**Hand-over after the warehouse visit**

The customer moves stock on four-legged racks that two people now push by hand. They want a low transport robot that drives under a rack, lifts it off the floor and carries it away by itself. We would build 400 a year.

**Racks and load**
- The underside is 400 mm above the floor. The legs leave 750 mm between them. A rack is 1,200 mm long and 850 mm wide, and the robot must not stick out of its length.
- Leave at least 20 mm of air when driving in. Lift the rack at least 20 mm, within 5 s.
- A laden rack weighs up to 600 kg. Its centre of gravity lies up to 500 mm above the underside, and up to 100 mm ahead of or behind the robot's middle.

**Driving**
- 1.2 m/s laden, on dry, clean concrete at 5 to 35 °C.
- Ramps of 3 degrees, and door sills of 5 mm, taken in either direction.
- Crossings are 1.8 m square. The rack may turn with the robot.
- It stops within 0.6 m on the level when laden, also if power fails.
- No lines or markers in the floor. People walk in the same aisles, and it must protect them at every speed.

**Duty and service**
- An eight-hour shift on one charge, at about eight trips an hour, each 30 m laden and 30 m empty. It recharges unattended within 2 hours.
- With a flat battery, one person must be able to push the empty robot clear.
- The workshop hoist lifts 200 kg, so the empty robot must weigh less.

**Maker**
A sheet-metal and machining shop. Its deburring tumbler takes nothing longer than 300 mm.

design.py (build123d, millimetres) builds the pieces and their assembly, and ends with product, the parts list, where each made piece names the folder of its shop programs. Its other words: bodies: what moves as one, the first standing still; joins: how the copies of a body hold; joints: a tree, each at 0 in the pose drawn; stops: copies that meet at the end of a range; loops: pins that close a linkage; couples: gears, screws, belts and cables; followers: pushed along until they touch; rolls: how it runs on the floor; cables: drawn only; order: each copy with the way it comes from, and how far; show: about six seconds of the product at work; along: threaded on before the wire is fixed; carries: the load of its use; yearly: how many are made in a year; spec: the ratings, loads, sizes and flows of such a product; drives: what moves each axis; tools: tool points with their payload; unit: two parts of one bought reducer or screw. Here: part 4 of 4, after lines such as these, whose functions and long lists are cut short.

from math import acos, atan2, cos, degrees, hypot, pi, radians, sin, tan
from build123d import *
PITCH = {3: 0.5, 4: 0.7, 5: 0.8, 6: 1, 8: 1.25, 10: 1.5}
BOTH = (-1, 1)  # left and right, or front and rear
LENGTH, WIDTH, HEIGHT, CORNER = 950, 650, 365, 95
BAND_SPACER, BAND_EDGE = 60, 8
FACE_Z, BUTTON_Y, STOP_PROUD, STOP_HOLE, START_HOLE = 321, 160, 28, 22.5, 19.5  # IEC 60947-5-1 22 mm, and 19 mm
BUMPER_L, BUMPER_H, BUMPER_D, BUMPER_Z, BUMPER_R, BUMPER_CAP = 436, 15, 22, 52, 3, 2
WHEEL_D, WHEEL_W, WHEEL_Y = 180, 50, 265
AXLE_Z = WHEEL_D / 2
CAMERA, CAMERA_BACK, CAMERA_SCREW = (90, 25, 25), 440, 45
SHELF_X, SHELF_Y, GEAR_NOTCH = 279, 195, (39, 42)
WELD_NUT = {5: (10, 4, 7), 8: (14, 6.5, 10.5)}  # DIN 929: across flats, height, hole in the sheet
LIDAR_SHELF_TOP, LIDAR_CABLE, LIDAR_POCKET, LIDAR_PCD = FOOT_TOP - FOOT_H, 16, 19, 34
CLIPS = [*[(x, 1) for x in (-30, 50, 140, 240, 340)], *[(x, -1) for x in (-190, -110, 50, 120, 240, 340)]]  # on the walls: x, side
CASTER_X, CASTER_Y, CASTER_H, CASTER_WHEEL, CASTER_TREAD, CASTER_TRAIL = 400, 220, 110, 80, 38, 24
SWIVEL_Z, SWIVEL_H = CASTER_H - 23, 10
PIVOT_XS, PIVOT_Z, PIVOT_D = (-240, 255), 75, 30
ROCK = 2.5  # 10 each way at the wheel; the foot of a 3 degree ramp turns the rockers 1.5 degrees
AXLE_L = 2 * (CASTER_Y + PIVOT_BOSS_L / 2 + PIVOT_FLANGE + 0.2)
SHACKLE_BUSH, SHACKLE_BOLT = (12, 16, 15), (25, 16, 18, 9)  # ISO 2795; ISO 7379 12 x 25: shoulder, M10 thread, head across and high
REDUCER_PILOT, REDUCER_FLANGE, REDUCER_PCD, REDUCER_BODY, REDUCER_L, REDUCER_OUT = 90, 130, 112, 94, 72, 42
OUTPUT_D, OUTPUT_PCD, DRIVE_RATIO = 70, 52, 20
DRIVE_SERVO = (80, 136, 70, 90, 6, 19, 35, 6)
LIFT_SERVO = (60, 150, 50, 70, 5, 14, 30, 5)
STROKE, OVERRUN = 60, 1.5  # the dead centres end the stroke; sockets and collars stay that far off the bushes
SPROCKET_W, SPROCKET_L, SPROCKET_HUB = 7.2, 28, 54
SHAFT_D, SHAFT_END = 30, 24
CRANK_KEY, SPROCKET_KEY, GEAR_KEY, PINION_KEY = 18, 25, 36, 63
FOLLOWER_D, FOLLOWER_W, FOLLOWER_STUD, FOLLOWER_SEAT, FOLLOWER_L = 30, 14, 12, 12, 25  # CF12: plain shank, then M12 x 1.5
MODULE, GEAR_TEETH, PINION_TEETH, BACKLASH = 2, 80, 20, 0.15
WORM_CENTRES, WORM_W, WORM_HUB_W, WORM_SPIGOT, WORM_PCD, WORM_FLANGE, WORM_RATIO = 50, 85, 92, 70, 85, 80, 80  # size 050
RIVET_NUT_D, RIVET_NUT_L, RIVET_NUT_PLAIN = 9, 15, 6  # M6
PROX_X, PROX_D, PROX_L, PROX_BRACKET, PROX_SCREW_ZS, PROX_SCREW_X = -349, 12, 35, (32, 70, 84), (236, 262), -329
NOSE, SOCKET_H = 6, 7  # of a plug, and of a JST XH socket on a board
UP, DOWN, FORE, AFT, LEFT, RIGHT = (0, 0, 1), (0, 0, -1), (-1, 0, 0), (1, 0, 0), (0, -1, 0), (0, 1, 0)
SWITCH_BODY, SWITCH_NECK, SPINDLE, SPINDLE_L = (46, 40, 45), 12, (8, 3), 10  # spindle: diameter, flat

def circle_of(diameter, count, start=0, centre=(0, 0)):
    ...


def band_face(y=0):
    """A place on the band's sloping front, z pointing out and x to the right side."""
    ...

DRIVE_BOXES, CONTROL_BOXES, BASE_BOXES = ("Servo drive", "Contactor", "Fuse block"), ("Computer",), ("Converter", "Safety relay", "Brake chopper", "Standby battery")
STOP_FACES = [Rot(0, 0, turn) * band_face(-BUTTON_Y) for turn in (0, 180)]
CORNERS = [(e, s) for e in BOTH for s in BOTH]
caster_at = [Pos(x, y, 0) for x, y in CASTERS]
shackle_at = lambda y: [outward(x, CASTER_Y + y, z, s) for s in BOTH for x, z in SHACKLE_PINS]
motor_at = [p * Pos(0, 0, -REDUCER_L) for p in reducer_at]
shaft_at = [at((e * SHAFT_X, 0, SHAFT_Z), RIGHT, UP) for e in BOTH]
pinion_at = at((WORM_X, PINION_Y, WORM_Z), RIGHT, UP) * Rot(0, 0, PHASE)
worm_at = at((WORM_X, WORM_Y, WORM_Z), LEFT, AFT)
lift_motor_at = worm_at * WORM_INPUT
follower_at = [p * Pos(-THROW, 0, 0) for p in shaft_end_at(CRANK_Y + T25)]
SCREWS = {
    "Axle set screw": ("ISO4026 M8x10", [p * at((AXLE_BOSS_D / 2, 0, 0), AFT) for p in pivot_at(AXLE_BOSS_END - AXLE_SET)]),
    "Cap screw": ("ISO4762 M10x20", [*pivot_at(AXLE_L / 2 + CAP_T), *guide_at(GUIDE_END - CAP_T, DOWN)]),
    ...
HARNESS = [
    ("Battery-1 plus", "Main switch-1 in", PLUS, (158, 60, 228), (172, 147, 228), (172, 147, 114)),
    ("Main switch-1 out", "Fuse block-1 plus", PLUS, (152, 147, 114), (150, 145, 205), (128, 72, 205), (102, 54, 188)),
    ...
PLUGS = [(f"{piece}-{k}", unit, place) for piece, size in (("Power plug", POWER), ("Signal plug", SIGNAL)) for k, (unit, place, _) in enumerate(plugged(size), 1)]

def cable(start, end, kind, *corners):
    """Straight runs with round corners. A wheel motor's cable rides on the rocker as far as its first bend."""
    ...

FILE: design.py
# ================================================================ the product
def n(piece, *numbers):
    """Names of copies."""
    return [f"{piece}-{k}" for k in numbers]


def lot(piece, each, *which):
    """The copies of these lots, when each place takes several."""
    return [f"{piece}-{(k - 1) * each + j + 1}" for k in which for j in range(each)]


def put(names, way, travel):
    return {"put": names, "from": list(way), "travel": travel}


def led(names, *moves):
    return {"put": names, "path": [list(move) for move in moves]}


def drive_in(name, each=None, *which):
    """Steps that drive these screws, one step for each way they come from."""
    standard, places = SCREWS[name]
    ways = {}
    for copy in lot(name, each or len(places), *(which or (1,))):
        way = Plane(places[int(copy.rpartition("-")[2]) - 1]).z_dir
        ways.setdefault(tuple(round(v, 4) + 0 for v in way), []).append(copy)
    return [put(names, way, int(standard.split("x")[1]) + 3) for way, names in ways.items()]


def plugs_in(unit, way=None):
    """The plugs of a unit, or only those that come from that way."""
    return [plug for plug, host, place in PLUGS if host == unit and (way is None or Plane(place).z_dir == Vector(way))]


def plug_in(*pieces):
    """Steps that push the plugs into these units."""
    ways = {}
    for plug, unit, place in PLUGS:
        if unit.rpartition("-")[0] in pieces:
            ways.setdefault(tuple(round(v) for v in Plane(place).z_dir), []).append(plug)
    return [put(names, way, NOSE + 2) for way, names in ways.items()]


def skirt_steps(k, out, back):
    """Bumper, docking sensor and coupler are built on to their skirt at the bench, so it comes off by its own four screws and its plugs."""
    return [{"group": f"bumper {k}", "steps": [{"put": [f"Bumper rail-{k}"]}, put([f"Tape switch-{k}"], out, 10), put([f"Bumper-{k}"], LEFT, BUMPER_L + 5), put(lot("Bumper cap", 2, k), out, 25)]},
            put([f"@bumper {k}"], out, 10), *drive_in("Rail screw", 4, k), put([f"Dock sensor-{k}"], out, 35), put([f"Dock nut-{k}", f"Lead bush-{k}", f"Skirt coupler-{k}"], back, 30)]


def made(material, finish):
    return {"material": material, "finish": finish}


def bought(name, finish, grams, material="steel", **more):
    return {"bought": name, "finish": finish, "grams": grams, "material": material, **more}


def tapped(points, m, z0, z1):
    return [{"male": False, "d": m, "pitch": PITCH[m], "from": [x, y, z0], "to": [x, y, z1]} for x, y in points]


def thread(d, pitch, z0, z1, male=True):
    return [{"male": male, "d": d, "pitch": pitch, "from": [0, 0, z0], "to": [0, 0, z1]}]


S235, AL_BAR, AL_SHEET, C45, FREE_CUT = "mild steel S235", "aluminium 6061-T6", "aluminium 5052-H32", "steel C45", "free-cutting steel 11SMnPb30"
FRAME_PAINT, WHITE, ZINC, BLACKED, DARK = "#3c4046 paint", "#e2e2e2 paint", "zinc steel", "blackened steel", "#202022 plastic"
MADE = {
    **{name: made(S235, FRAME_PAINT) for name in ("Base plate", "Side wall", "Bulkhead", "Guide shelf", "Front rib", "Rear rib", "Lidar shelf", "Caster pad", "Stop lug", "Axle boss",
                                                  "Bumper bracket", "Battery tray", "Rocker arm", "Pivot boss", "Cheek", "Cross tube", "Post socket", "Apron", "Switch well",
                                                  "Trailing arm", "Tray bearer")},
    **{name: made(S235, ZINC) for name in ("Switch bracket", "Skirt post", "Battery strap", "Battery stop", "Reducer stay", "Shackle plate")},
    **{name: made(FREE_CUT, ZINC) for name in ("Axle cap", "Stop collar", "End washer", "Crank spacer")},
    **{name: made(C45, BLACKED) for name in ("Front shaft", "Rear shaft", "Crank", "Track", "Bearing housing")},
    **{name: made("alloy steel 42CrMo4", BLACKED) for name in ("Gear", "Pinion")},
    **{name: made("hardened shaft steel", "steel") for name in ("Pivot axle", "Guide post")},
    **{name: made("phosphor bronze", "bronze") for name in ("Pivot bush", "Guide bush")},
    **{name: made("steel DC01", WHITE) for name in ("Front skirt", "Rear skirt", "Side skirt", "Right skirt")},
    **{name: made("ABS", "#e2e2e2 plastic") for name in ("Waist cover", "Band")},
    **{name: made(AL_SHEET, "aluminium") for name in ("Camera bracket", "Drive tray", "Control tray", "Gear pan", "Pan end", "Board cover")},
    **{name: made(AL_BAR, "aluminium") for name in ("Wheel hub", "Reducer adapter")},
    **{name: made("rubber EPDM", "#3e3e40 rubber") for name in ("Bumper", "Bumper cap")},
    **{name: made("acetal (POM)", DARK) for name in ("Chain shoe", "Contact block")},
    **{name: made("FR4", "green") for name in ("Control board", "Light board")},
    "Top plate": made(AL_BAR, "#8e8e8e paint"),
    "Band floor": made(AL_SHEET, WHITE),
    "Lidar foot": made(AL_BAR, "black anodised aluminium"),
    "Bumper rail": made("aluminium 6063-T6", "aluminium"),
    "Tyre": made("TPU", "#303032 rubber"),
    "Camera window": made("acrylic", "#303034 plastic"),
    "Light diffuser": made("acrylic", "clear"),
    "Charge contact": made("copper", "nickel"),
}
WHEEL_SERVO = "servo motor 48 V 750 W 2.39 N m 3000 rpm with 24 V spring-applied brake 3.2 N m and encoder, 80 mm flange"
LIFT_MOTOR = "servo motor 48 V 400 W 1.27 N m 3000 rpm with 24 V brake and encoder, 60 mm flange"
PLANETARY = "planetary reducer 20:1, two stages, flange output on sealed bearings, 100 N m peak"
WORM_GEAR = "worm reducer size 050, 80:1, self-locking, 55 N m, 25 mm hollow shaft"
CASTER = "swivel caster 80 x 38 polyurethane, 300 kg"
FOLLOWER = "cam follower CF12, 30 x 14, needle bearing, hexagon socket"
ISOLATOR = "battery isolator switch 48 V 100 A, lockable"
BOUGHT = {
    "Wheel motor": bought(WHEEL_SERVO, "black paint", 2500, "aluminium"),
    "Wheel rotor": bought(WHEEL_SERVO, "steel", 750),
    "Reducer case": bought(PLANETARY, "aluminium", 2300, threads=[*tapped(circle_of(REDUCER_PCD, 6, 30), 8, 0, -14), *tapped(circle_of(DRIVE_SERVO[3], 4, 45), 6, -REDUCER_L, 14 - REDUCER_L)]),
    "Reducer carrier": bought(PLANETARY, "steel", 1600, threads=tapped(circle_of(OUTPUT_PCD, 6, 30), 8, REDUCER_OUT, REDUCER_OUT - 16)),
    "Reducer sun": bought(PLANETARY, "steel", 240),
    "Lift motor": bought(LIFT_MOTOR, "black paint", 1400, "aluminium"),
    "Lift rotor": bought(LIFT_MOTOR, "steel", 400),
    "Worm case": bought(WORM_GEAR, "#2f5f9e paint", 2200, "aluminium", threads=[
        *[hole for s in BOTH for hole in tapped(circle_of(WORM_PCD, 4, 45), 8, s * WORM_W / 2, s * (WORM_W / 2 - 14))],
        *[{"male": False, "d": 5, "pitch": PITCH[5], "from": [WORM_FLANGE, y, z], "to": [WORM_FLANGE - 12, y, z]} for y, z in circle_of(LIFT_SERVO[3], 4, 45, (WORM_CENTRES, 0))]]),
    "Worm": bought(WORM_GEAR, "steel", 400),
    "Worm wheel": bought(WORM_GEAR, "bronze", 900, "bronze"),
    "Caster plate": bought(CASTER, ZINC, 650),
    "Caster fork": bought(CASTER, ZINC, 470),
    "Caster wheel": bought(CASTER, "#3a3a3c rubber", 520),
    "Follower stud": bought(FOLLOWER, "steel", 45, threads=thread(FOLLOWER_STUD, 1.5, -FOLLOWER_SEAT, -FOLLOWER_L)),
    "Follower roller": bought(FOLLOWER, "steel", 55),
    "Bearing outer": {"bought": "BEARING 6205"},
    "Bearing inner": {"bought": "BEARING 6205"},
    "Circlip": bought("circlip DIN 472 52 x 2", BLACKED, 8, "spring steel", flexible=True),
    **{name: bought(f"parallel key DIN 6885 A 8 x 7 x {length}", "steel", round(0.41 * length)) for name, length in
       (("Crank key", CRANK_KEY), ("Sprocket key", SPROCKET_KEY), ("Gear key", GEAR_KEY), ("Pinion key", PINION_KEY))},
    "Sprocket": bought("sprocket 08B-1, 20 teeth, hardened, bore 30 with keyway", BLACKED, 480, threads=[
        {"male": False, "d": 8, "pitch": PITCH[8], "from": [0, SPROCKET_HUB / 2, SPROCKET_L / 2 + 2], "to": [0, SHAFT_D / 2, SPROCKET_L / 2 + 2]}]),
    "Timing sprocket": bought("sprocket 08B-1, 20 teeth, hardened, plain bore 41 H8", BLACKED, 360),
    "Locking bush": bought("keyless locking bush 30 x 41, clamping, 6 screws M6, 440 N m", "steel", 380),
    "Chain": bought("roller chain 08B-1, 92 links with connecting link", "steel", 820),
    "Wheel dowel": bought("diamond locating pin DIN 6321 C 6 x 7, shank 4 x 6, hardened and ground", "steel", 1.5),
    "Track dowel": {"bought": "ISO2338 8x20"},
    "Shoe washer": {"bought": "ISO7089 M6"},
    "Shackle bush": bought("sintered bronze bush ISO 2795 12 x 16 x 15, oiled", "bronze", 9, "bronze"),
    "Shackle bolt": bought("shoulder screw ISO 7379 12 x 25, M10, hardened and ground", BLACKED, 47, threads=thread(10, PITCH[10], -SHACKLE_BOLT[0], -sum(SHACKLE_BOLT[:2]))),
    "Shackle nut": {"bought": "ISO7040 M10"},
    **{name: bought(f"weld nut DIN 929 M{m}", FRAME_PAINT, grams, threads=thread(m, PITCH[m], 0, WELD_NUT[m][1], False)) for name, m, grams in (("Tray nut", 5, 1.7), ("Stay nut", 8, 5.3))},
    "Rivet nut": bought("rivet nut M6, knurled, flush head, grip 3 to 5", ZINC, 3.6, threads=thread(6, 1, -RIVET_NUT_PLAIN, -RIVET_NUT_L, False)),
    "Wiper": bought("rod wiper 25 x 31, steel cased", "black rubber", 3, "rubber NBR"),
    "End switch": bought("inductive proximity switch M12 x 1, 24 V PNP, 4 mm", "nickel", 30, "brass", threads=thread(PROX_D, 1, 0, -PROX_L)),
    "Switch nut": {"bought": "ISO4035 M12x1"},
    "Band spacer": bought("hexagon spacer M4 x 60, tapped both ends", "nickel", 13, "brass", threads=[*thread(4, 0.7, 0, 12, False), *thread(4, 0.7, BAND_SPACER, BAND_SPACER - 12, False)]),
    "Camera": bought("depth camera, USB 3, 5 V 3 W", DARK, 75, "aluminium", threads=tapped([(s * CAMERA_SCREW / 2, 0) for s in BOTH], 3, 0, 5)),
    "Stop button": bought("emergency stop button 22 mm, two NC contacts, twist to release, 24 V", "#b8262a plastic", 45, "PA6", threads=thread(22, 1.5, 0, -14)),
    "Stop nut": bought("panel nut M22 x 1.5", "nickel", 8, "brass", threads=thread(22, 1.5, 0, 4, False)),
    "Start button": bought("push button 19 mm, two NO contacts, stainless, 24 V", "stainless steel", 25, "stainless steel", threads=thread(19, 1, 0, -14)),
    "Start nut": bought("panel nut M19 x 1", "nickel", 4, "brass", threads=thread(19, 1, 0, 3, False)),
    "Release switch": bought("selector switch 22 mm, two positions, stays put, 24 V", DARK, 40, "PA6", threads=thread(22, 1.5, 0, -14)),
    "Release nut": bought("panel nut M22 x 1.5", "nickel", 8, "brass", threads=thread(22, 1.5, 0, 4, False)),
    "Sleeve": bought("spacer sleeve 5.3 x 8 x 3.2", ZINC, 0.7),
    "Contact sleeve": bought("brass spacer sleeve 5.3 x 8 x 8", "nickel", 1.9, "brass"),
    "Light spacer": bought("nylon spacer 3.2 x 6 x 4", "white plastic", 0.1, "PA6"),
    "Antenna": bought("stub antenna for 4G and Wi-Fi", DARK, 12, "ABS"),
    "Lidar": bought("2D lidar, 270 degrees, 25 m, Ethernet, 24 V 2 W", "#262628 plastic", 160, "PC", threads=tapped(circle_of(LIDAR_PCD, 3), 3, 0, 6)),
    "Low lidar": bought("2D obstacle lidar, 12 m, 5 V 1 W", DARK, 50, "PC"),
    "Dock sensor": bought("infrared docking sensor M8 x 1, 24 V", "#505052 plastic", 12, "brass", threads=thread(8, 1, 0, -24)),
    "Dock nut": {"bought": "ISO4035 M8x1"},
    "Tape switch": bought("safety tape switch 424 mm, 24 V, 8k2 end resistor", "yellow plastic", 14, "PVC"),
    "Ring lug": bought("ring terminal M5 for 4 mm2", "tin", 3, "copper"),
    "Battery": bought("LiFePO4 battery 48 V 24 Ah, 60 A, with protection board (BMS), thermistor, main fuse, an input for the power button, and a charge port that is dead until it senses the charger", "#28466e paint", 13500),
    "Main switch": bought(ISOLATOR, DARK, 120, "PA6", threads=thread(22, 1.5, 0, -SWITCH_NECK)),
    "Switch lever": bought(ISOLATOR, "red plastic", 12, "PA6"),
    "Main switch nut": bought("panel nut M22 x 1.5", "nickel", 8, "brass", threads=thread(22, 1.5, 0, 4, False)),
    "Tray grommet": bought("rubber grommet 38 for 5 mm", "black rubber", 4, "rubber"),
    "Wall grommet": bought("rubber grommet 42 for 6 mm", "black rubber", 5, "rubber"),
    "Riser coupler": bought("modular feed-through coupler, seven keyed ways for signal, USB and coax, 60 V", DARK, 45, "PA6"),
    "Lidar bush": bought("rubber cable bush 16", "black rubber", 1, "rubber"),
    "Lead bush": bought("rubber cable bush 5 for a 3 mm lead", "black rubber", 0.2, "rubber"),
    "Cable clip": bought("self-adhesive cable clip, open at the top, with a sprung lip", "white plastic", 1, "PA6"),
    "Cable grip": bought("strain-relief clamp for a 4 mm cable, two screws M3", "white plastic", 1, "PA6"),
    "Servo drive": bought("servo drive 48 V, 20 A, 60 A peak, CANopen, quick-stop and two STO inputs, brake output with a 24 V release input that works with the drive dead", "#2a2c30 paint", 480, "aluminium"),
    "Contactor": bought("DC contactor 48 V 100 A with precharge and mirror contact, coil 24 V 3 W", "white plastic", 200, "PBT-GF30"),
    "Fuse block": bought("fuse block 58 V 100 A, two buses, fuses 30, 30, 15 and 5 A under a lid", "#c86a1e plastic", 220, "PBT-GF30"),
    "Computer": bought("fanless navigation computer 24 V 25 W, with 4G, Wi-Fi and powered sensor ports", "#9aa0a6 paint", 750, "aluminium"),
    "Converter": bought("DC-DC converter 48 V to 24 V 5 A", "aluminium", 260, "aluminium"),
    "Safety relay": bought("programmable safety relay 24 V, two channels, for two stop buttons, two safety edges and an interlock, with reset, contactor monitoring, instant and delayed outputs", "#e6c020 plastic", 280, "PA6"),
    "Brake chopper": bought("brake chopper with 1 ohm resistor and thermal cut-out, switches at 56 V, 1500 J a stop", "aluminium", 420, "aluminium"),
    "Standby battery": bought("DC standby supply 24 V 1.2 Ah, LiFePO4 with protection board (BMS), thermistor and 0.3 A charger, two fused 1 A outputs on a remote switch, state contact", "#5a5e64 plastic", 380, "PC"),
    "Skirt coupler": bought("self-adhesive sensor coupler 24 V, two keyed sockets", DARK, 18, "PA6"),
    "Tray foot": bought("knurled press-in spacer for M4, unthreaded, 9 x 7.2", ZINC, 3.2),
    "Board standoff": {"bought": "STANDOFF M3x12"},
    **{name: {"bought": standard} for name, (standard, _) in SCREWS.items()},
    "Plate screw": {"bought": SCREWS["Plate screw"][0], "finish": BLACKED},
    "Skirt screw": {"bought": SCREWS["Skirt screw"][0], "finish": "#d0d0d0 paint"},
    "Power plug": bought("keyed locking power plug, 60 V 60 A", DARK, 14, "PA6"),
    "Signal plug": bought("keyed locking plug, 60 V 16 A", DARK, 4, "PA6"),
}

SIDES = ((1, -1, "left"), (2, 1, "right"))
PLACES = ((1, "front left"), (2, "front right"), (3, "rear left"), (4, "rear right"))
ALL4 = (1, 2, 3, 4)
bodies, joints = {"frame": ["Base plate-1"]}, []

def joint(name, on, names, point, axis, kind="hinge", **more):
    bodies[name] = names
    joints.append({"name": name, "type": kind, "on": on, "moves": name, "at": list(point), "axis": list(axis), **more})


for k, s, side in SIDES:
    rocker = f"{side} rocker"
    joint(rocker, "frame", [f"{piece}-{k}" for piece in ("Rocker arm", "Pivot boss", "Caster pad", "Caster plate", "Reducer case", "Wheel motor")]
          + lot("Pivot bush", 2, k) + lot("Reducer screw", 6, k) + lot("Motor screw", 4, k) + lot("Caster screw", 4, k) + plugs_in(f"Wheel motor-{k}") + n("Shackle bush", 2 * k - 1),
          (PIVOT_XS[0], s * CASTER_Y, PIVOT_Z), RIGHT, range=[-ROCK, ROCK], holds_by="load")  # follows dips and sills in the floor
    joint(f"{side} shackle", rocker, [c for piece in ("Shackle plate", "Shackle bolt", "Shackle nut") for c in lot(piece, 2, k)], shackle_at(0)[2 * k - 2].position, RIGHT)
    joint(f"{side} trailing arm", "frame", [f"Trailing arm-{k}", *[f"{piece}-{k + 2}" for piece in ("Pivot boss", "Caster pad", "Caster plate")], f"Shackle bush-{2 * k}"]
          + lot("Pivot bush", 2, k + 2) + lot("Caster screw", 4, k + 2), (PIVOT_XS[1], s * CASTER_Y, PIVOT_Z), RIGHT)
    joint(f"{side} wheel", rocker, [f"{piece}-{k}" for piece in ("Wheel hub", "Tyre", "Reducer carrier", "Wheel dowel")] + lot("Wheel screw", 6, k), (0, s * WHEEL_Y, AXLE_Z), LEFT)
    joint(f"{side} rotor", rocker, n("Wheel rotor", k) + n("Reducer sun", k), motor_at[k - 1].position, LEFT)
for (k, corner), place in zip(PLACES, caster_at):
    joint(f"{corner} swivel", f"{corner[6:]} rocker" if k < 3 else f"{corner[5:]} trailing arm", n("Caster fork", k), place.position + Vector(0, 0, SWIVEL_Z + SWIVEL_H - 2), UP)
    joint(f"{corner} caster", f"{corner} swivel", n("Caster wheel", k), place.position + Vector(CASTER_TRAIL, 0, CASTER_WHEEL / 2), LEFT)
on_shaft = lambda k: [c for piece in ("Bearing inner", "Crank spacer", "Crank", "Crank key", "End washer", "End screw", "Follower stud") for c in lot(piece, 2, k)]
joint("lift crank", "frame", ["Front shaft-1", "Gear-1", "Gear key-1", "Sprocket-1", "Sprocket key-1", *n("Hub set screw", 1, 2), *on_shaft(1)], shaft_at[0].position, LEFT, range=[0, 180])
joint("rear crank", "frame", ["Rear shaft-1", "Timing sprocket-1", "Locking bush-1", *on_shaft(2)], shaft_at[1].position, LEFT)
joint("pinion", "frame", ["Pinion-1", "Pinion key-1", "Worm wheel-1", "End washer-5", "End screw-5"], worm_at.position, LEFT)
joint("lift rotor", "frame", ["Lift rotor-1", "Worm-1"], lift_motor_at.position, AFT)
for (k, corner), place in zip(PLACES, follower_at):
    joint(f"{corner} roller", "lift crank" if k < 3 else "rear crank", n("Follower roller", k), (place * Pos(0, 0, FOLLOWER_W / 2)).position, RIGHT)
joint("lift", "frame", ["Top plate-1", *n("Cheek", 1, 2), *n("Apron", 1, 2), *[c for piece in ("Cross tube", "Post socket", "Guide post", "Stop collar", "Track", "Guide screw") for c in n(piece, *ALL4)],
                        *n("Cap screw", 5, 6, 7, 8), *[c for piece in ("Track dowel", "Track screw", "Rivet nut", "Plate screw") for c in lot(piece, 8, 1)]],
      (0, 0, HEIGHT), UP, "slide", range=[0, STROKE])  # from one dead centre of the cranks to the other

joined = lambda how, *pairs: [[a, b, how] for a, b in pairs]
joins = [
    # MIG fillet welds
    *joined("weld", *[("Base plate-1", c) for c in (*n("Side wall", 1, 2), *n("Bulkhead", 1, 2), *n("Bumper bracket", *ALL4), *n("Tray bearer", 1, 2), "Switch well-1")],
            *[("Battery tray-1", c) for c in n("Tray bearer", 1, 2)],
            *[(f"Side wall-{k}", c) for k in (1, 2) for c in (*n("Bulkhead", 1, 2), *n("Guide shelf", 1, 2), *n("Stop lug", k, k + 2), *n("Axle boss", k, k + 2), f"Front rib-{k}", f"Rear rib-{k}")],
            ("Front rib-1", "Lidar shelf-1"), ("Rear rib-2", "Lidar shelf-2"),
            *[(f"Rocker arm-{k}", f"{piece}-{k}") for k in (1, 2) for piece in ("Pivot boss", "Caster pad")],
            *[(f"Trailing arm-{k}", f"{piece}-{k + 2}") for k in (1, 2) for piece in ("Pivot boss", "Caster pad")],
            *[(cheek, c) for cheek in n("Cheek", 1, 2) for c in n("Cross tube", *ALL4)], ("Cross tube-1", "Apron-1"), ("Cross tube-4", "Apron-2"),
            *[(f"Cross tube-{1 if k < 3 else 4}", f"Post socket-{k}") for k in ALL4]),
    *joined("weld", *[(f"Bulkhead-{(k + 1) // 2}", f"Tray nut-{k}") for k in ALL4], *[("Bulkhead-1", c) for c in n("Stay nut", 1, 2)]),  # projection welds
    *joined("weld", *[("Gear pan-1", c) for c in n("Pan end", 1, 2)]),  # TIG, oil-tight
    *joined("crimp", *[(f"Cross tube-{k}", c) for k in ALL4 for c in lot("Rivet nut", 2, k)]),  # rivet nuts, set by pulling
    *joined("press", *[(f"Pivot boss-{(k + 1) // 2}", f"Pivot bush-{k}") for k in range(1, 9)],
            *[pair for k in (1, 2) for pair in zip((f"Rocker arm-{k}", f"Trailing arm-{k}"), lot("Shackle bush", 2, k))], *[(f"Wheel hub-{k}", f"Wheel dowel-{k}") for k in (1, 2)],
            *[(f"Guide bush-{k}", f"Wiper-{k}") for k in ALL4], *[(f"Track-{k}", c) for k in ALL4 for c in lot("Track dowel", 2, k)],
            *[("Front shaft-1" if k < 3 else "Rear shaft-1", f"Bearing inner-{k}") for k in ALL4],
            *[("Control tray-1", c) for c in n("Tray foot", *ALL4) + n("Board standoff", *ALL4)], ("Main switch-1", "Switch lever-1")),
    *joined("press", *[(unit, plug) for plug, unit, _ in PLUGS]),  # the plugs latch in their sockets and are released by hand
    *joined("press", *[(f"Lidar shelf-{k}", f"Lidar bush-{k}") for k in (1, 2)],
            ("Front skirt-1", "Lead bush-1"), ("Rear skirt-1", "Lead bush-2")),  # the rubber bushes snap in behind a bead, which isn't drawn
    *joined("press", ("Worm-1", "Lift rotor-1"), *[(f"Reducer sun-{k}", f"Wheel rotor-{k}") for k in (1, 2)]),  # keyed slip fits, held by the motors' screws
    *joined("clamp", ("Locking bush-1", "Rear shaft-1"), ("Locking bush-1", "Timing sprocket-1")),
    *joined("overmould", *[(f"Tyre-{k}", f"Wheel hub-{k}") for k in (1, 2)]),
    *joined("glue", ("Band-1", "Camera window-1"), *[(f"Side wall-{1 if s < 0 else 2}", f"Cable clip-{k}") for k, (_, s) in enumerate(CLIPS, 1)],
            ("Front skirt-1", "Skirt coupler-1"), ("Rear skirt-1", "Skirt coupler-2"),
            *[(f"Bumper rail-{k}", f"Tape switch-{k}") for k in (1, 2)], *[(f"Bumper-{(k + 1) // 2}", f"Bumper cap-{k}") for k in ALL4]),
]

order = [
    # the frame is tabbed together, welded and coated
    {"put": ["Base plate-1"]}, put([*n("Tray bearer", 1, 2), "Switch well-1", *n("Bumper bracket", *ALL4), *n("Bulkhead", 1, 2)], UP, 30), put(["Battery tray-1"], UP, 30),
    put(n("Tray nut", *ALL4), DOWN, 10), put(n("Stay nut", 1, 2), AFT, 30), put(n("Side wall", 1, 2), UP, 140),
    *[put([*n("Axle boss", k, k + 2), f"Front rib-{k}", f"Rear rib-{k}", *n("Stop lug", k, k + 2)], (0, s, 0), 60) for k, s, _ in SIDES],
    put(["Lidar shelf-1"], FORE, 20), put(["Lidar shelf-2"], AFT, 20), put(n("Guide shelf", 1, 2), UP, 20),
    put(n("Pivot axle", 1, 2), LEFT, AXLE_L), *drive_in("Axle set screw"), put(["Wall grommet-1"], RIGHT, 14),
]
for k, s, side in SIDES:
    out, back = (0, s, 0), (0, -s, 0)
    order += [
        {"group": f"{side} wheel", "steps": [
            {"put": [f"Wheel hub-{k}"]}, {"put": [f"Tyre-{k}"], "in_place": "poured"},
            put([f"Wheel dowel-{k}"], back, 12)]},  # pressed in with the hub's web on the anvil, its lands along the bolt circle
        {"group": f"{side} rocker", "steps": [
            {"put": [f"Rocker arm-{k}"]}, put([f"Pivot boss-{k}"], out, 40), put([f"Caster pad-{k}"], DOWN, 20),
            put([f"Pivot bush-{2 * k - 1}"], LEFT, 25), put([f"Pivot bush-{2 * k}"], RIGHT, 25), put([f"Shackle bush-{2 * k - 1}"], out, 20),
            put([f"Reducer {part}-{k}" for part in ("case", "carrier", "sun")], back, 50), *drive_in("Reducer screw", 6, k),
            put([f"Wheel motor-{k}", f"Wheel rotor-{k}"], back, 45), *drive_in("Motor screw", 4, k),
            put([f"@{side} wheel"], out, 30), *drive_in("Wheel screw", 6, k)]},
        {"group": f"{side} trailing arm", "steps": [
            {"put": [f"Trailing arm-{k}"]}, put([f"Pivot boss-{k + 2}"], out, 40), put([f"Caster pad-{k + 2}"], DOWN, 20),
            put([f"Pivot bush-{2 * k + 3}"], LEFT, 25), put([f"Pivot bush-{2 * k + 4}"], RIGHT, 25), put([f"Shackle bush-{2 * k}"], out, 20)]},
        put([f"@{side} rocker"], out, 310), put([f"@{side} trailing arm"], out, 160), put(n("Axle cap", k, k + 2), out, 10), *drive_in("Cap screw", 1, k, k + 2),
        put(lot("Shackle plate", 2, k), UP, 80), put(lot("Shackle bolt", 2, k), out, 45), put(lot("Shackle nut", 2, k), back, 18)]
for k in ALL4:
    order += [put([f"Caster {part}-{k}" for part in ("plate", "fork", "wheel")], DOWN, 90), *drive_in("Caster screw", 4, k)]
order += [
    put(["Main switch-1"], UP, 30), put(["Main switch nut-1"], DOWN, 24), put(["Switch lever-1"], DOWN, 14), *plug_in("Wheel motor", "Main switch"),
    {"group": "control tray", "steps": [
        {"put": ["Control tray-1"]}, put(n("Tray foot", *ALL4) + n("Board standoff", *ALL4), DOWN, 12),
        put(["Computer-1", "Control board-1"], UP, 20), *drive_in("Box screw", 2, 6), *drive_in("Board screw"), *plug_in(*CONTROL_BOXES),
        put(["Board cover-1"], UP, 30), *drive_in("Cover screw")]},
    led(["@control tray"], (-20, 0, 0), (0, 0, 28), (-240, 0, 0)), led(n("Tray foot screw", 1, 2), (0, 0, 30), (-120, 0, 0)), put(n("Tray foot screw", 3, 4), UP, 250),
    put([f"{box}-1" for box in BASE_BOXES], UP, 130), *drive_in("Box screw", 2, 7, 8, 9, 10), *plug_in(*BASE_BOXES),
    put(["Low lidar-1"], UP, 25), *drive_in("Low lidar screw"),
    {"group": "drive tray", "steps": [
        {"put": ["Drive tray-1"]}, put(["Tray grommet-1"], UP, 10), put([*n("Servo drive", 1, 2, 3), "Contactor-1", "Fuse block-1"], UP, 20), *drive_in("Box screw", 10, 1), *plug_in(*DRIVE_BOXES)]},
    put(["@drive tray"], UP, 130), *drive_in("Tray screw"),
    *[led([f"Cable clip-{k}"], (0, -s, 0), (150, 0, 0) if x > SHELF_X else (0, 0, 130)) for k, (x, s) in enumerate(CLIPS, 1)],
    put(["Battery strap-1"], UP, 30), *drive_in("Strap screw"),
    led(["Reducer adapter-1"], (0, -12, 0), (0, 0, 140)),
    {"group": "lift gearmotor", "steps": [{"put": ["Worm case-1", "Worm-1", "Worm wheel-1"]}, put(["Lift motor-1", "Lift rotor-1"], AFT, 40), *drive_in("Lift motor screw"), *plug_in("Lift motor")]},
    led(["@lift gearmotor"], (0, -8, 0), (0, 0, 160)), *drive_in("Worm screw"),
    led(["Reducer stay-1"], (0, -6, 0), (-4, 0, 0), (0, 0, 190)), *drive_in("Stay screw"),
    {"group": "gear pan", "steps": [{"put": ["Gear pan-1"]}, put(["Pan end-1"], FORE, 10), put(["Pan end-2"], AFT, 10)]},
    led(["@gear pan"], (0, -30, 0), (0, 0, 90)), *drive_in("Pan screw"),
]
for k, end in ((1, "Front"), (2, "Rear")):
    sides = [(j, (0, s, 0)) for j, s in zip((2 * k - 1, 2 * k), BOTH)]
    order += [{"group": f"bearing {j}", "steps": [{"put": [f"Bearing housing-{j}"]}, put([f"Bearing outer-{j}", f"Bearing inner-{j}"], out, 25), put([f"Circlip-{j}"], out, 8)]} for j, out in sides]
    wheels = [put(["Gear key-1"], UP, 10), put(["Gear-1"], RIGHT, 200), put(["Sprocket key-1"], UP, 10), put(["Sprocket-1"], LEFT, 95), *drive_in("Hub set screw")] if k == 1 else \
        [put(["Locking bush-1"], LEFT, 120), put(["Timing sprocket-1"], LEFT, 95)]
    order += [
        {"group": f"{end} shaft", "steps": [
            {"put": [f"{end} shaft-1"]}, *wheels,
            *[put([f"@bearing {j}"], out, 50) for j, out in sides]]},
        put([f"@{end} shaft"], UP, 130), *drive_in("Housing screw", 8, k),
        *[put([f"Crank spacer-{j}"], out, 30) for j, out in sides], put(lot("Crank key", 2, k), UP, 10),
        *[put([f"{piece}-{j}"], out, 30) for piece in ("Crank", "End washer") for j, out in sides], *drive_in("End screw", 2, k)]
order += [
    {"group": "pinion", "steps": [{"put": ["Pinion-1"]}, put(["Pinion key-1"], Plane(pinion_at).x_dir, 10)]},
    led(["@pinion"], (0, -130, 0), (0, 0, 120)), put(["End washer-5"], RIGHT, 30), *drive_in("End screw", 1, 5),
    put(["Chain shoe-1"], UP, 100), put(n("Shoe washer", 1, 2), LEFT, 10), *drive_in("Shoe screw"), {"put": ["Chain-1"], "in_place": "opened"},
    # with both pairs of cranks level and the upper strand taut, the locking bush is tightened and the shoe is set
    put(n("Lidar bush", 1, 2), DOWN, 8),
    *[{"group": f"guide {k}", "steps": [{"put": [f"Guide bush-{k}"]}, put([f"Wiper-{k}"], UP, 8)]} for k in ALL4],
    {"group": "end switches", "steps": [{"put": ["Switch bracket-1"]}, put(n("End switch", 1, 2), FORE, 25), put(n("Switch nut", 1, 2), FORE, 30), put(n("Switch nut", 3, 4), AFT, 20)]},
    put(["@end switches"], FORE, 70), *drive_in("Bracket screw"),
    {"group": "carrier", "steps": [
        {"put": ["Cheek-1"]}, put(n("Cross tube", *ALL4), RIGHT, 20), put(["Cheek-2"], RIGHT, 20), put(n("Post socket", *ALL4), DOWN, 20),
        put(["Apron-1"], FORE, 10), put(["Apron-2"], AFT, 10), put(lot("Rivet nut", 8, 1), UP, 18),
        put(n("Track", *ALL4), DOWN, 40), put(lot("Track dowel", 2, 1, 3), LEFT, 24), put(lot("Track dowel", 2, 2, 4), RIGHT, 24), *drive_in("Track screw"),
        put(n("Guide post", *ALL4), DOWN, 30), *drive_in("Guide screw"), *[put([f"@guide {k}"], DOWN, 90) for k in ALL4],
        put(n("Stop collar", *ALL4), DOWN, 10), *drive_in("Cap screw", 4, 2)]},
    *[put([f"Follower stud-{k}", f"Follower roller-{k}"], (0, s, 0), 50) for k, (_, s) in zip(ALL4, CORNERS)],
    # the carrier brings its bushes with it, so the posts line them up; they are tightened last, through the cross tubes
    put(["@carrier"], UP, 130), *drive_in("Bush screw"),
    *[step for k in (1, 2) for step in ({"group": f"lidar {k}", "steps": [{"put": [f"Lidar foot-{k}"]}, put([f"Lidar-{k}"], UP, 25), *drive_in("Lidar screw", 3, k)]}, put([f"@lidar {k}"], UP, 30))],
    *drive_in("Level screw"), *drive_in("Foot screw"),
    put(["Battery-1"], AFT, 340), put(["Battery stop-1"], AFT, 45), *drive_in("Battery screw"),
    put(n("Riser coupler", 1, 2), UP, 20), *drive_in("Riser screw"),
    *[led(plugs_in(f"Riser coupler-{k}", DOWN), (0, 0, -NOSE - 2), (e * 100, 0, 0)) for k, e in enumerate(BOTH, 1)],
    put(n("Skirt post", 1, 3), LEFT, 40), put(n("Skirt post", 2, 4), RIGHT, 40), *drive_in("Post screw"),
    {"group": "front skirt", "steps": [{"put": ["Front skirt-1"]}, *skirt_steps(1, FORE, AFT)]},
    {"group": "rear skirt", "steps": [
        {"put": ["Rear skirt-1"]}, put(["Contact block-1"], FORE, 10), *drive_in("Block screw"), put(n("Charge contact", 1, 2), AFT, 10),
        put(n("Contact sleeve", 1, 2), FORE, 10), put(n("Ring lug", 1, 2), FORE, 10), *drive_in("Contact screw"),
        put(n("Cable grip", 1, 2), FORE, 10), *drive_in("Grip screw"), *skirt_steps(2, AFT, FORE)]},
    # the charge leads are plugged in with the rear skirt standing off, on their service loops
    *plug_in("Battery"), put(["@front skirt"], FORE, 140), put(["@rear skirt"], AFT, 140), *plug_in("Skirt coupler"),
    put(["Side skirt-1"], LEFT, 35), put(["Right skirt-1"], RIGHT, 35), *drive_in("Skirt screw"),
    put(["Waist cover-1"], UP, 160), put(lot("Sleeve", 6, 1), UP, 6),
    {"group": "camera", "steps": [{"put": ["Camera bracket-1"]}, put(["Camera-1"], FORE, 30), *drive_in("Camera screw")]},
    {"group": "band floor", "steps": [
        {"put": ["Band floor-1"]}, put([*lot("Band spacer", 8, 1), *n("Light diffuser", 1, 2), *n("Antenna", 1, 2)], UP, 10), *drive_in("Spacer screw", 8, 1), *drive_in("Antenna screw"),
        put(lot("Light spacer", 8, 1), UP, 10), put(n("Light board", 1, 2), UP, 10), *drive_in("Light screw"), put(["@camera"], UP, 20), *drive_in("Camera foot screw")]},
    put(["@band floor"], UP, 80), *drive_in("Floor screw"), *plug_in("Camera"),
    {"group": "band", "steps": [
        {"put": ["Band-1"]}, put(["Camera window-1"], -Plane(band_face()).z_dir, 10), put(["Stop button-1", "Start button-1"], Plane(band_face()).z_dir, 48),
        put(["Stop nut-1", "Start nut-1"], -Plane(band_face()).z_dir, 42),
        put(["Stop button-2", "Release switch-1"], Plane(STOP_FACES[1]).z_dir, 48), put(["Stop nut-2", "Release nut-1"], -Plane(STOP_FACES[1]).z_dir, 42)]},
    # the buttons' leads are plugged in with the band held above its place, on their service loops
    *[put(plugs_in(f"Riser coupler-{k}", UP), UP, NOSE + 2) for k in (1, 2)], put(["@band"], UP, 80), *drive_in("Spacer screw", 8, 2), put(["Top plate-1"], UP, 20), *drive_in("Plate screw"),
]

PAYLOAD = 600
product = {
    "name": "Under-rack lifting robot",
    "yearly": 400,
    "pieces": {**{name: {"folder": name.lower().replace(" ", "_"), **entry} for name, entry in MADE.items()},
               "Rear rib": {"folder": "front_rib", **MADE["Rear rib"]}, **BOUGHT},
    "bodies": bodies,
    "joints": joints,
    "joins": joins,
    "stops": [*[{"joint": f"{side} rocker", "at": way * ROCK, "between": [f"Rocker arm-{k}", f"Stop lug-{k + 1 - way}"]} for k, _, side in SIDES for way in BOTH]],
    "loops": [{"between": [f"{side} shackle", f"{side} trailing arm"], "at": list(shackle_at(0)[2 * k - 1].position), "axis": list(RIGHT)} for k, _, side in SIDES],
    "followers": [{"joint": "lift", "between": [f"Track-{k}", f"Follower roller-{k}"], "toward": -1} for k in ALL4],
    "couples": [
        *[{"follows": f"{side} rotor", "drive": f"{side} wheel", "ratio": DRIVE_RATIO, "between": [f"Reducer sun-{k}", f"Reducer carrier-{k}"], "unit": True} for k, _, side in SIDES],
        {"follows": "rear crank", "drive": "lift crank", "ratio": 1, "between": ["Timing sprocket-1", "Sprocket-1"], "belt": "Chain-1"},
        {"follows": "pinion", "drive": "lift crank", "ratio": -GEAR_TEETH / PINION_TEETH, "between": ["Pinion-1", "Gear-1"]},
        {"follows": "lift rotor", "drive": "pinion", "ratio": WORM_RATIO, "between": ["Worm-1", "Worm wheel-1"], "unit": True}],
    "rolls": {"along": list(FORE), "wheels": [*[[f"{side} wheel", f"Tyre-{k}"] for k, _, side in SIDES], *[[f"{corner} caster", f"Caster wheel-{k}"] for k, corner in PLACES]]},
    # wheels: 2.39 N m x 20 x 0.94, peak held to the reducer's 100; 1.2 m/s. Lift: 1.27 N m x 80 x 0.57, held to the worm's 55 N m, x 4 x 0.96; 2400 rpm / 320
    "drives": [*[{"joint": f"{side} wheel", "by": [f"Wheel motor-{k}", f"Wheel rotor-{k}"], "rated": 45, "peak": 100, "speed": 764, "brake": True} for k, _, side in SIDES],
               {"joint": "lift crank", "by": ["Lift motor-1", "Lift rotor-1"], "rated": 210, "peak": 320, "speed": 45, "brake": True}],
    "tools": [{"on": "Top plate-1", "at": [0, 0, HEIGHT], "payload_kg": PAYLOAD}],
    "carries": [{"on": ["Top plate-1"], "newtons": round(PAYLOAD * 9.81)}],
    # 48 V, 60 A: battery (BMS, main fuse) > main switch > fuse block. One contact of the start button works the BMS: a press switches the pack on,
    #   and 5 s shut the computer down and switch it off. The robot backs on to its dock by the rear docking sensor; the dock's sprung fingers
    #   reach 30 over the bumper to the two contacts, and charge the pack at 16 A through the BMS.
    # 48 V drive bus, 60 A: fuse block > contactor > second bus > servo drives 1 (left wheel) and 2 (right wheel) at 30 A, 3 (lift) at 15 A.
    #   The brake chopper on this bus burns what the pack won't take: 3.1 kW at 56 V, against 2.7 kW and 550 J in the hardest laden stop.
    #   Each motor has a power, an encoder and a brake cable from its drive: 19 A rated and 42 A at the wheel's peak, 11 A and 17 A on the lift.
    #   All three brakes are spring-applied, 24 V: 0.5 A on each wheel, 0.3 A on the lift. On any loss of power the wheels' brakes give 2 x 64 N m,
    #   which stops 775 kg at 1.83 m/s2 in 0.4 m; a 3 degree ramp asks 2 x 18.
    # 24 V, 5 A: 5 A fuse > converter > computer (1.5 A with its sensors), control board (0.3 A), safety relay (1.9 A with contactor coil, drives' logic and brakes),
    #   and the standby battery's charger (0.3 A).
    #   Computer: both lidars (Ethernet and 24 V), low lidar and camera (USB, 5 V), two antennas, serial line to the control board.
    #   Control board (makes 5 V and 3.3 V): CAN to the three drives and the battery; two end switches, two docking sensors, two lights of three colours.
    # Stop: both buttons and both tape switches > safety relay > one cable through all three drives, with no software between. Its instant output is their
    #   quick stop: the wheels ramp down at 1.5 m/s2, and the lift halts within 1 mm. After 0.9 s its delayed outputs open both STO channels, set the brakes
    #   and drop the contactor, whose mirror contact it reads back. 24 V stays on. Only the start button's second contact resets the relay.
    # Brake release, 24 V, 1 A: standby battery > the release inputs of drives 1 and 2 > both wheel brakes. The selector on the band's rear turns it on,
    #   for an hour on a charge, and needs neither the pack, its BMS, the main switch nor the 5 A fuse. Its state contact trips the safety relay,
    #   so the robot can be pushed but not driven; the lift stays held.
    # Every lead of the band and its floor ends in a plug on top of a riser coupler; the loom below stays in the frame.
    "cables": [cable(*run) for run in HARNESS],
    "order": order,
    "show": [{"move": {"roll": 500}, "seconds": 1.5}, {"move": {"lift crank": 180}, "seconds": 2}, {"light": True, "seconds": 0.5},
             {"move": {"roll": 1100}, "seconds": 1.5}, {"move": {"lift crank": 0}, "seconds": 2}],
    "spec": {"grams": 160000, "size": [LENGTH + 2 * STOP_PROUD, WIDTH, HEIGHT], "volts": 48, "run_hours": 8,
             "work": [{"drive": "lift crank", "by": "motor", "out": "lift", "travel": STROKE, "newtons": round(PAYLOAD * 9.81), "rated": 210000}]},
}
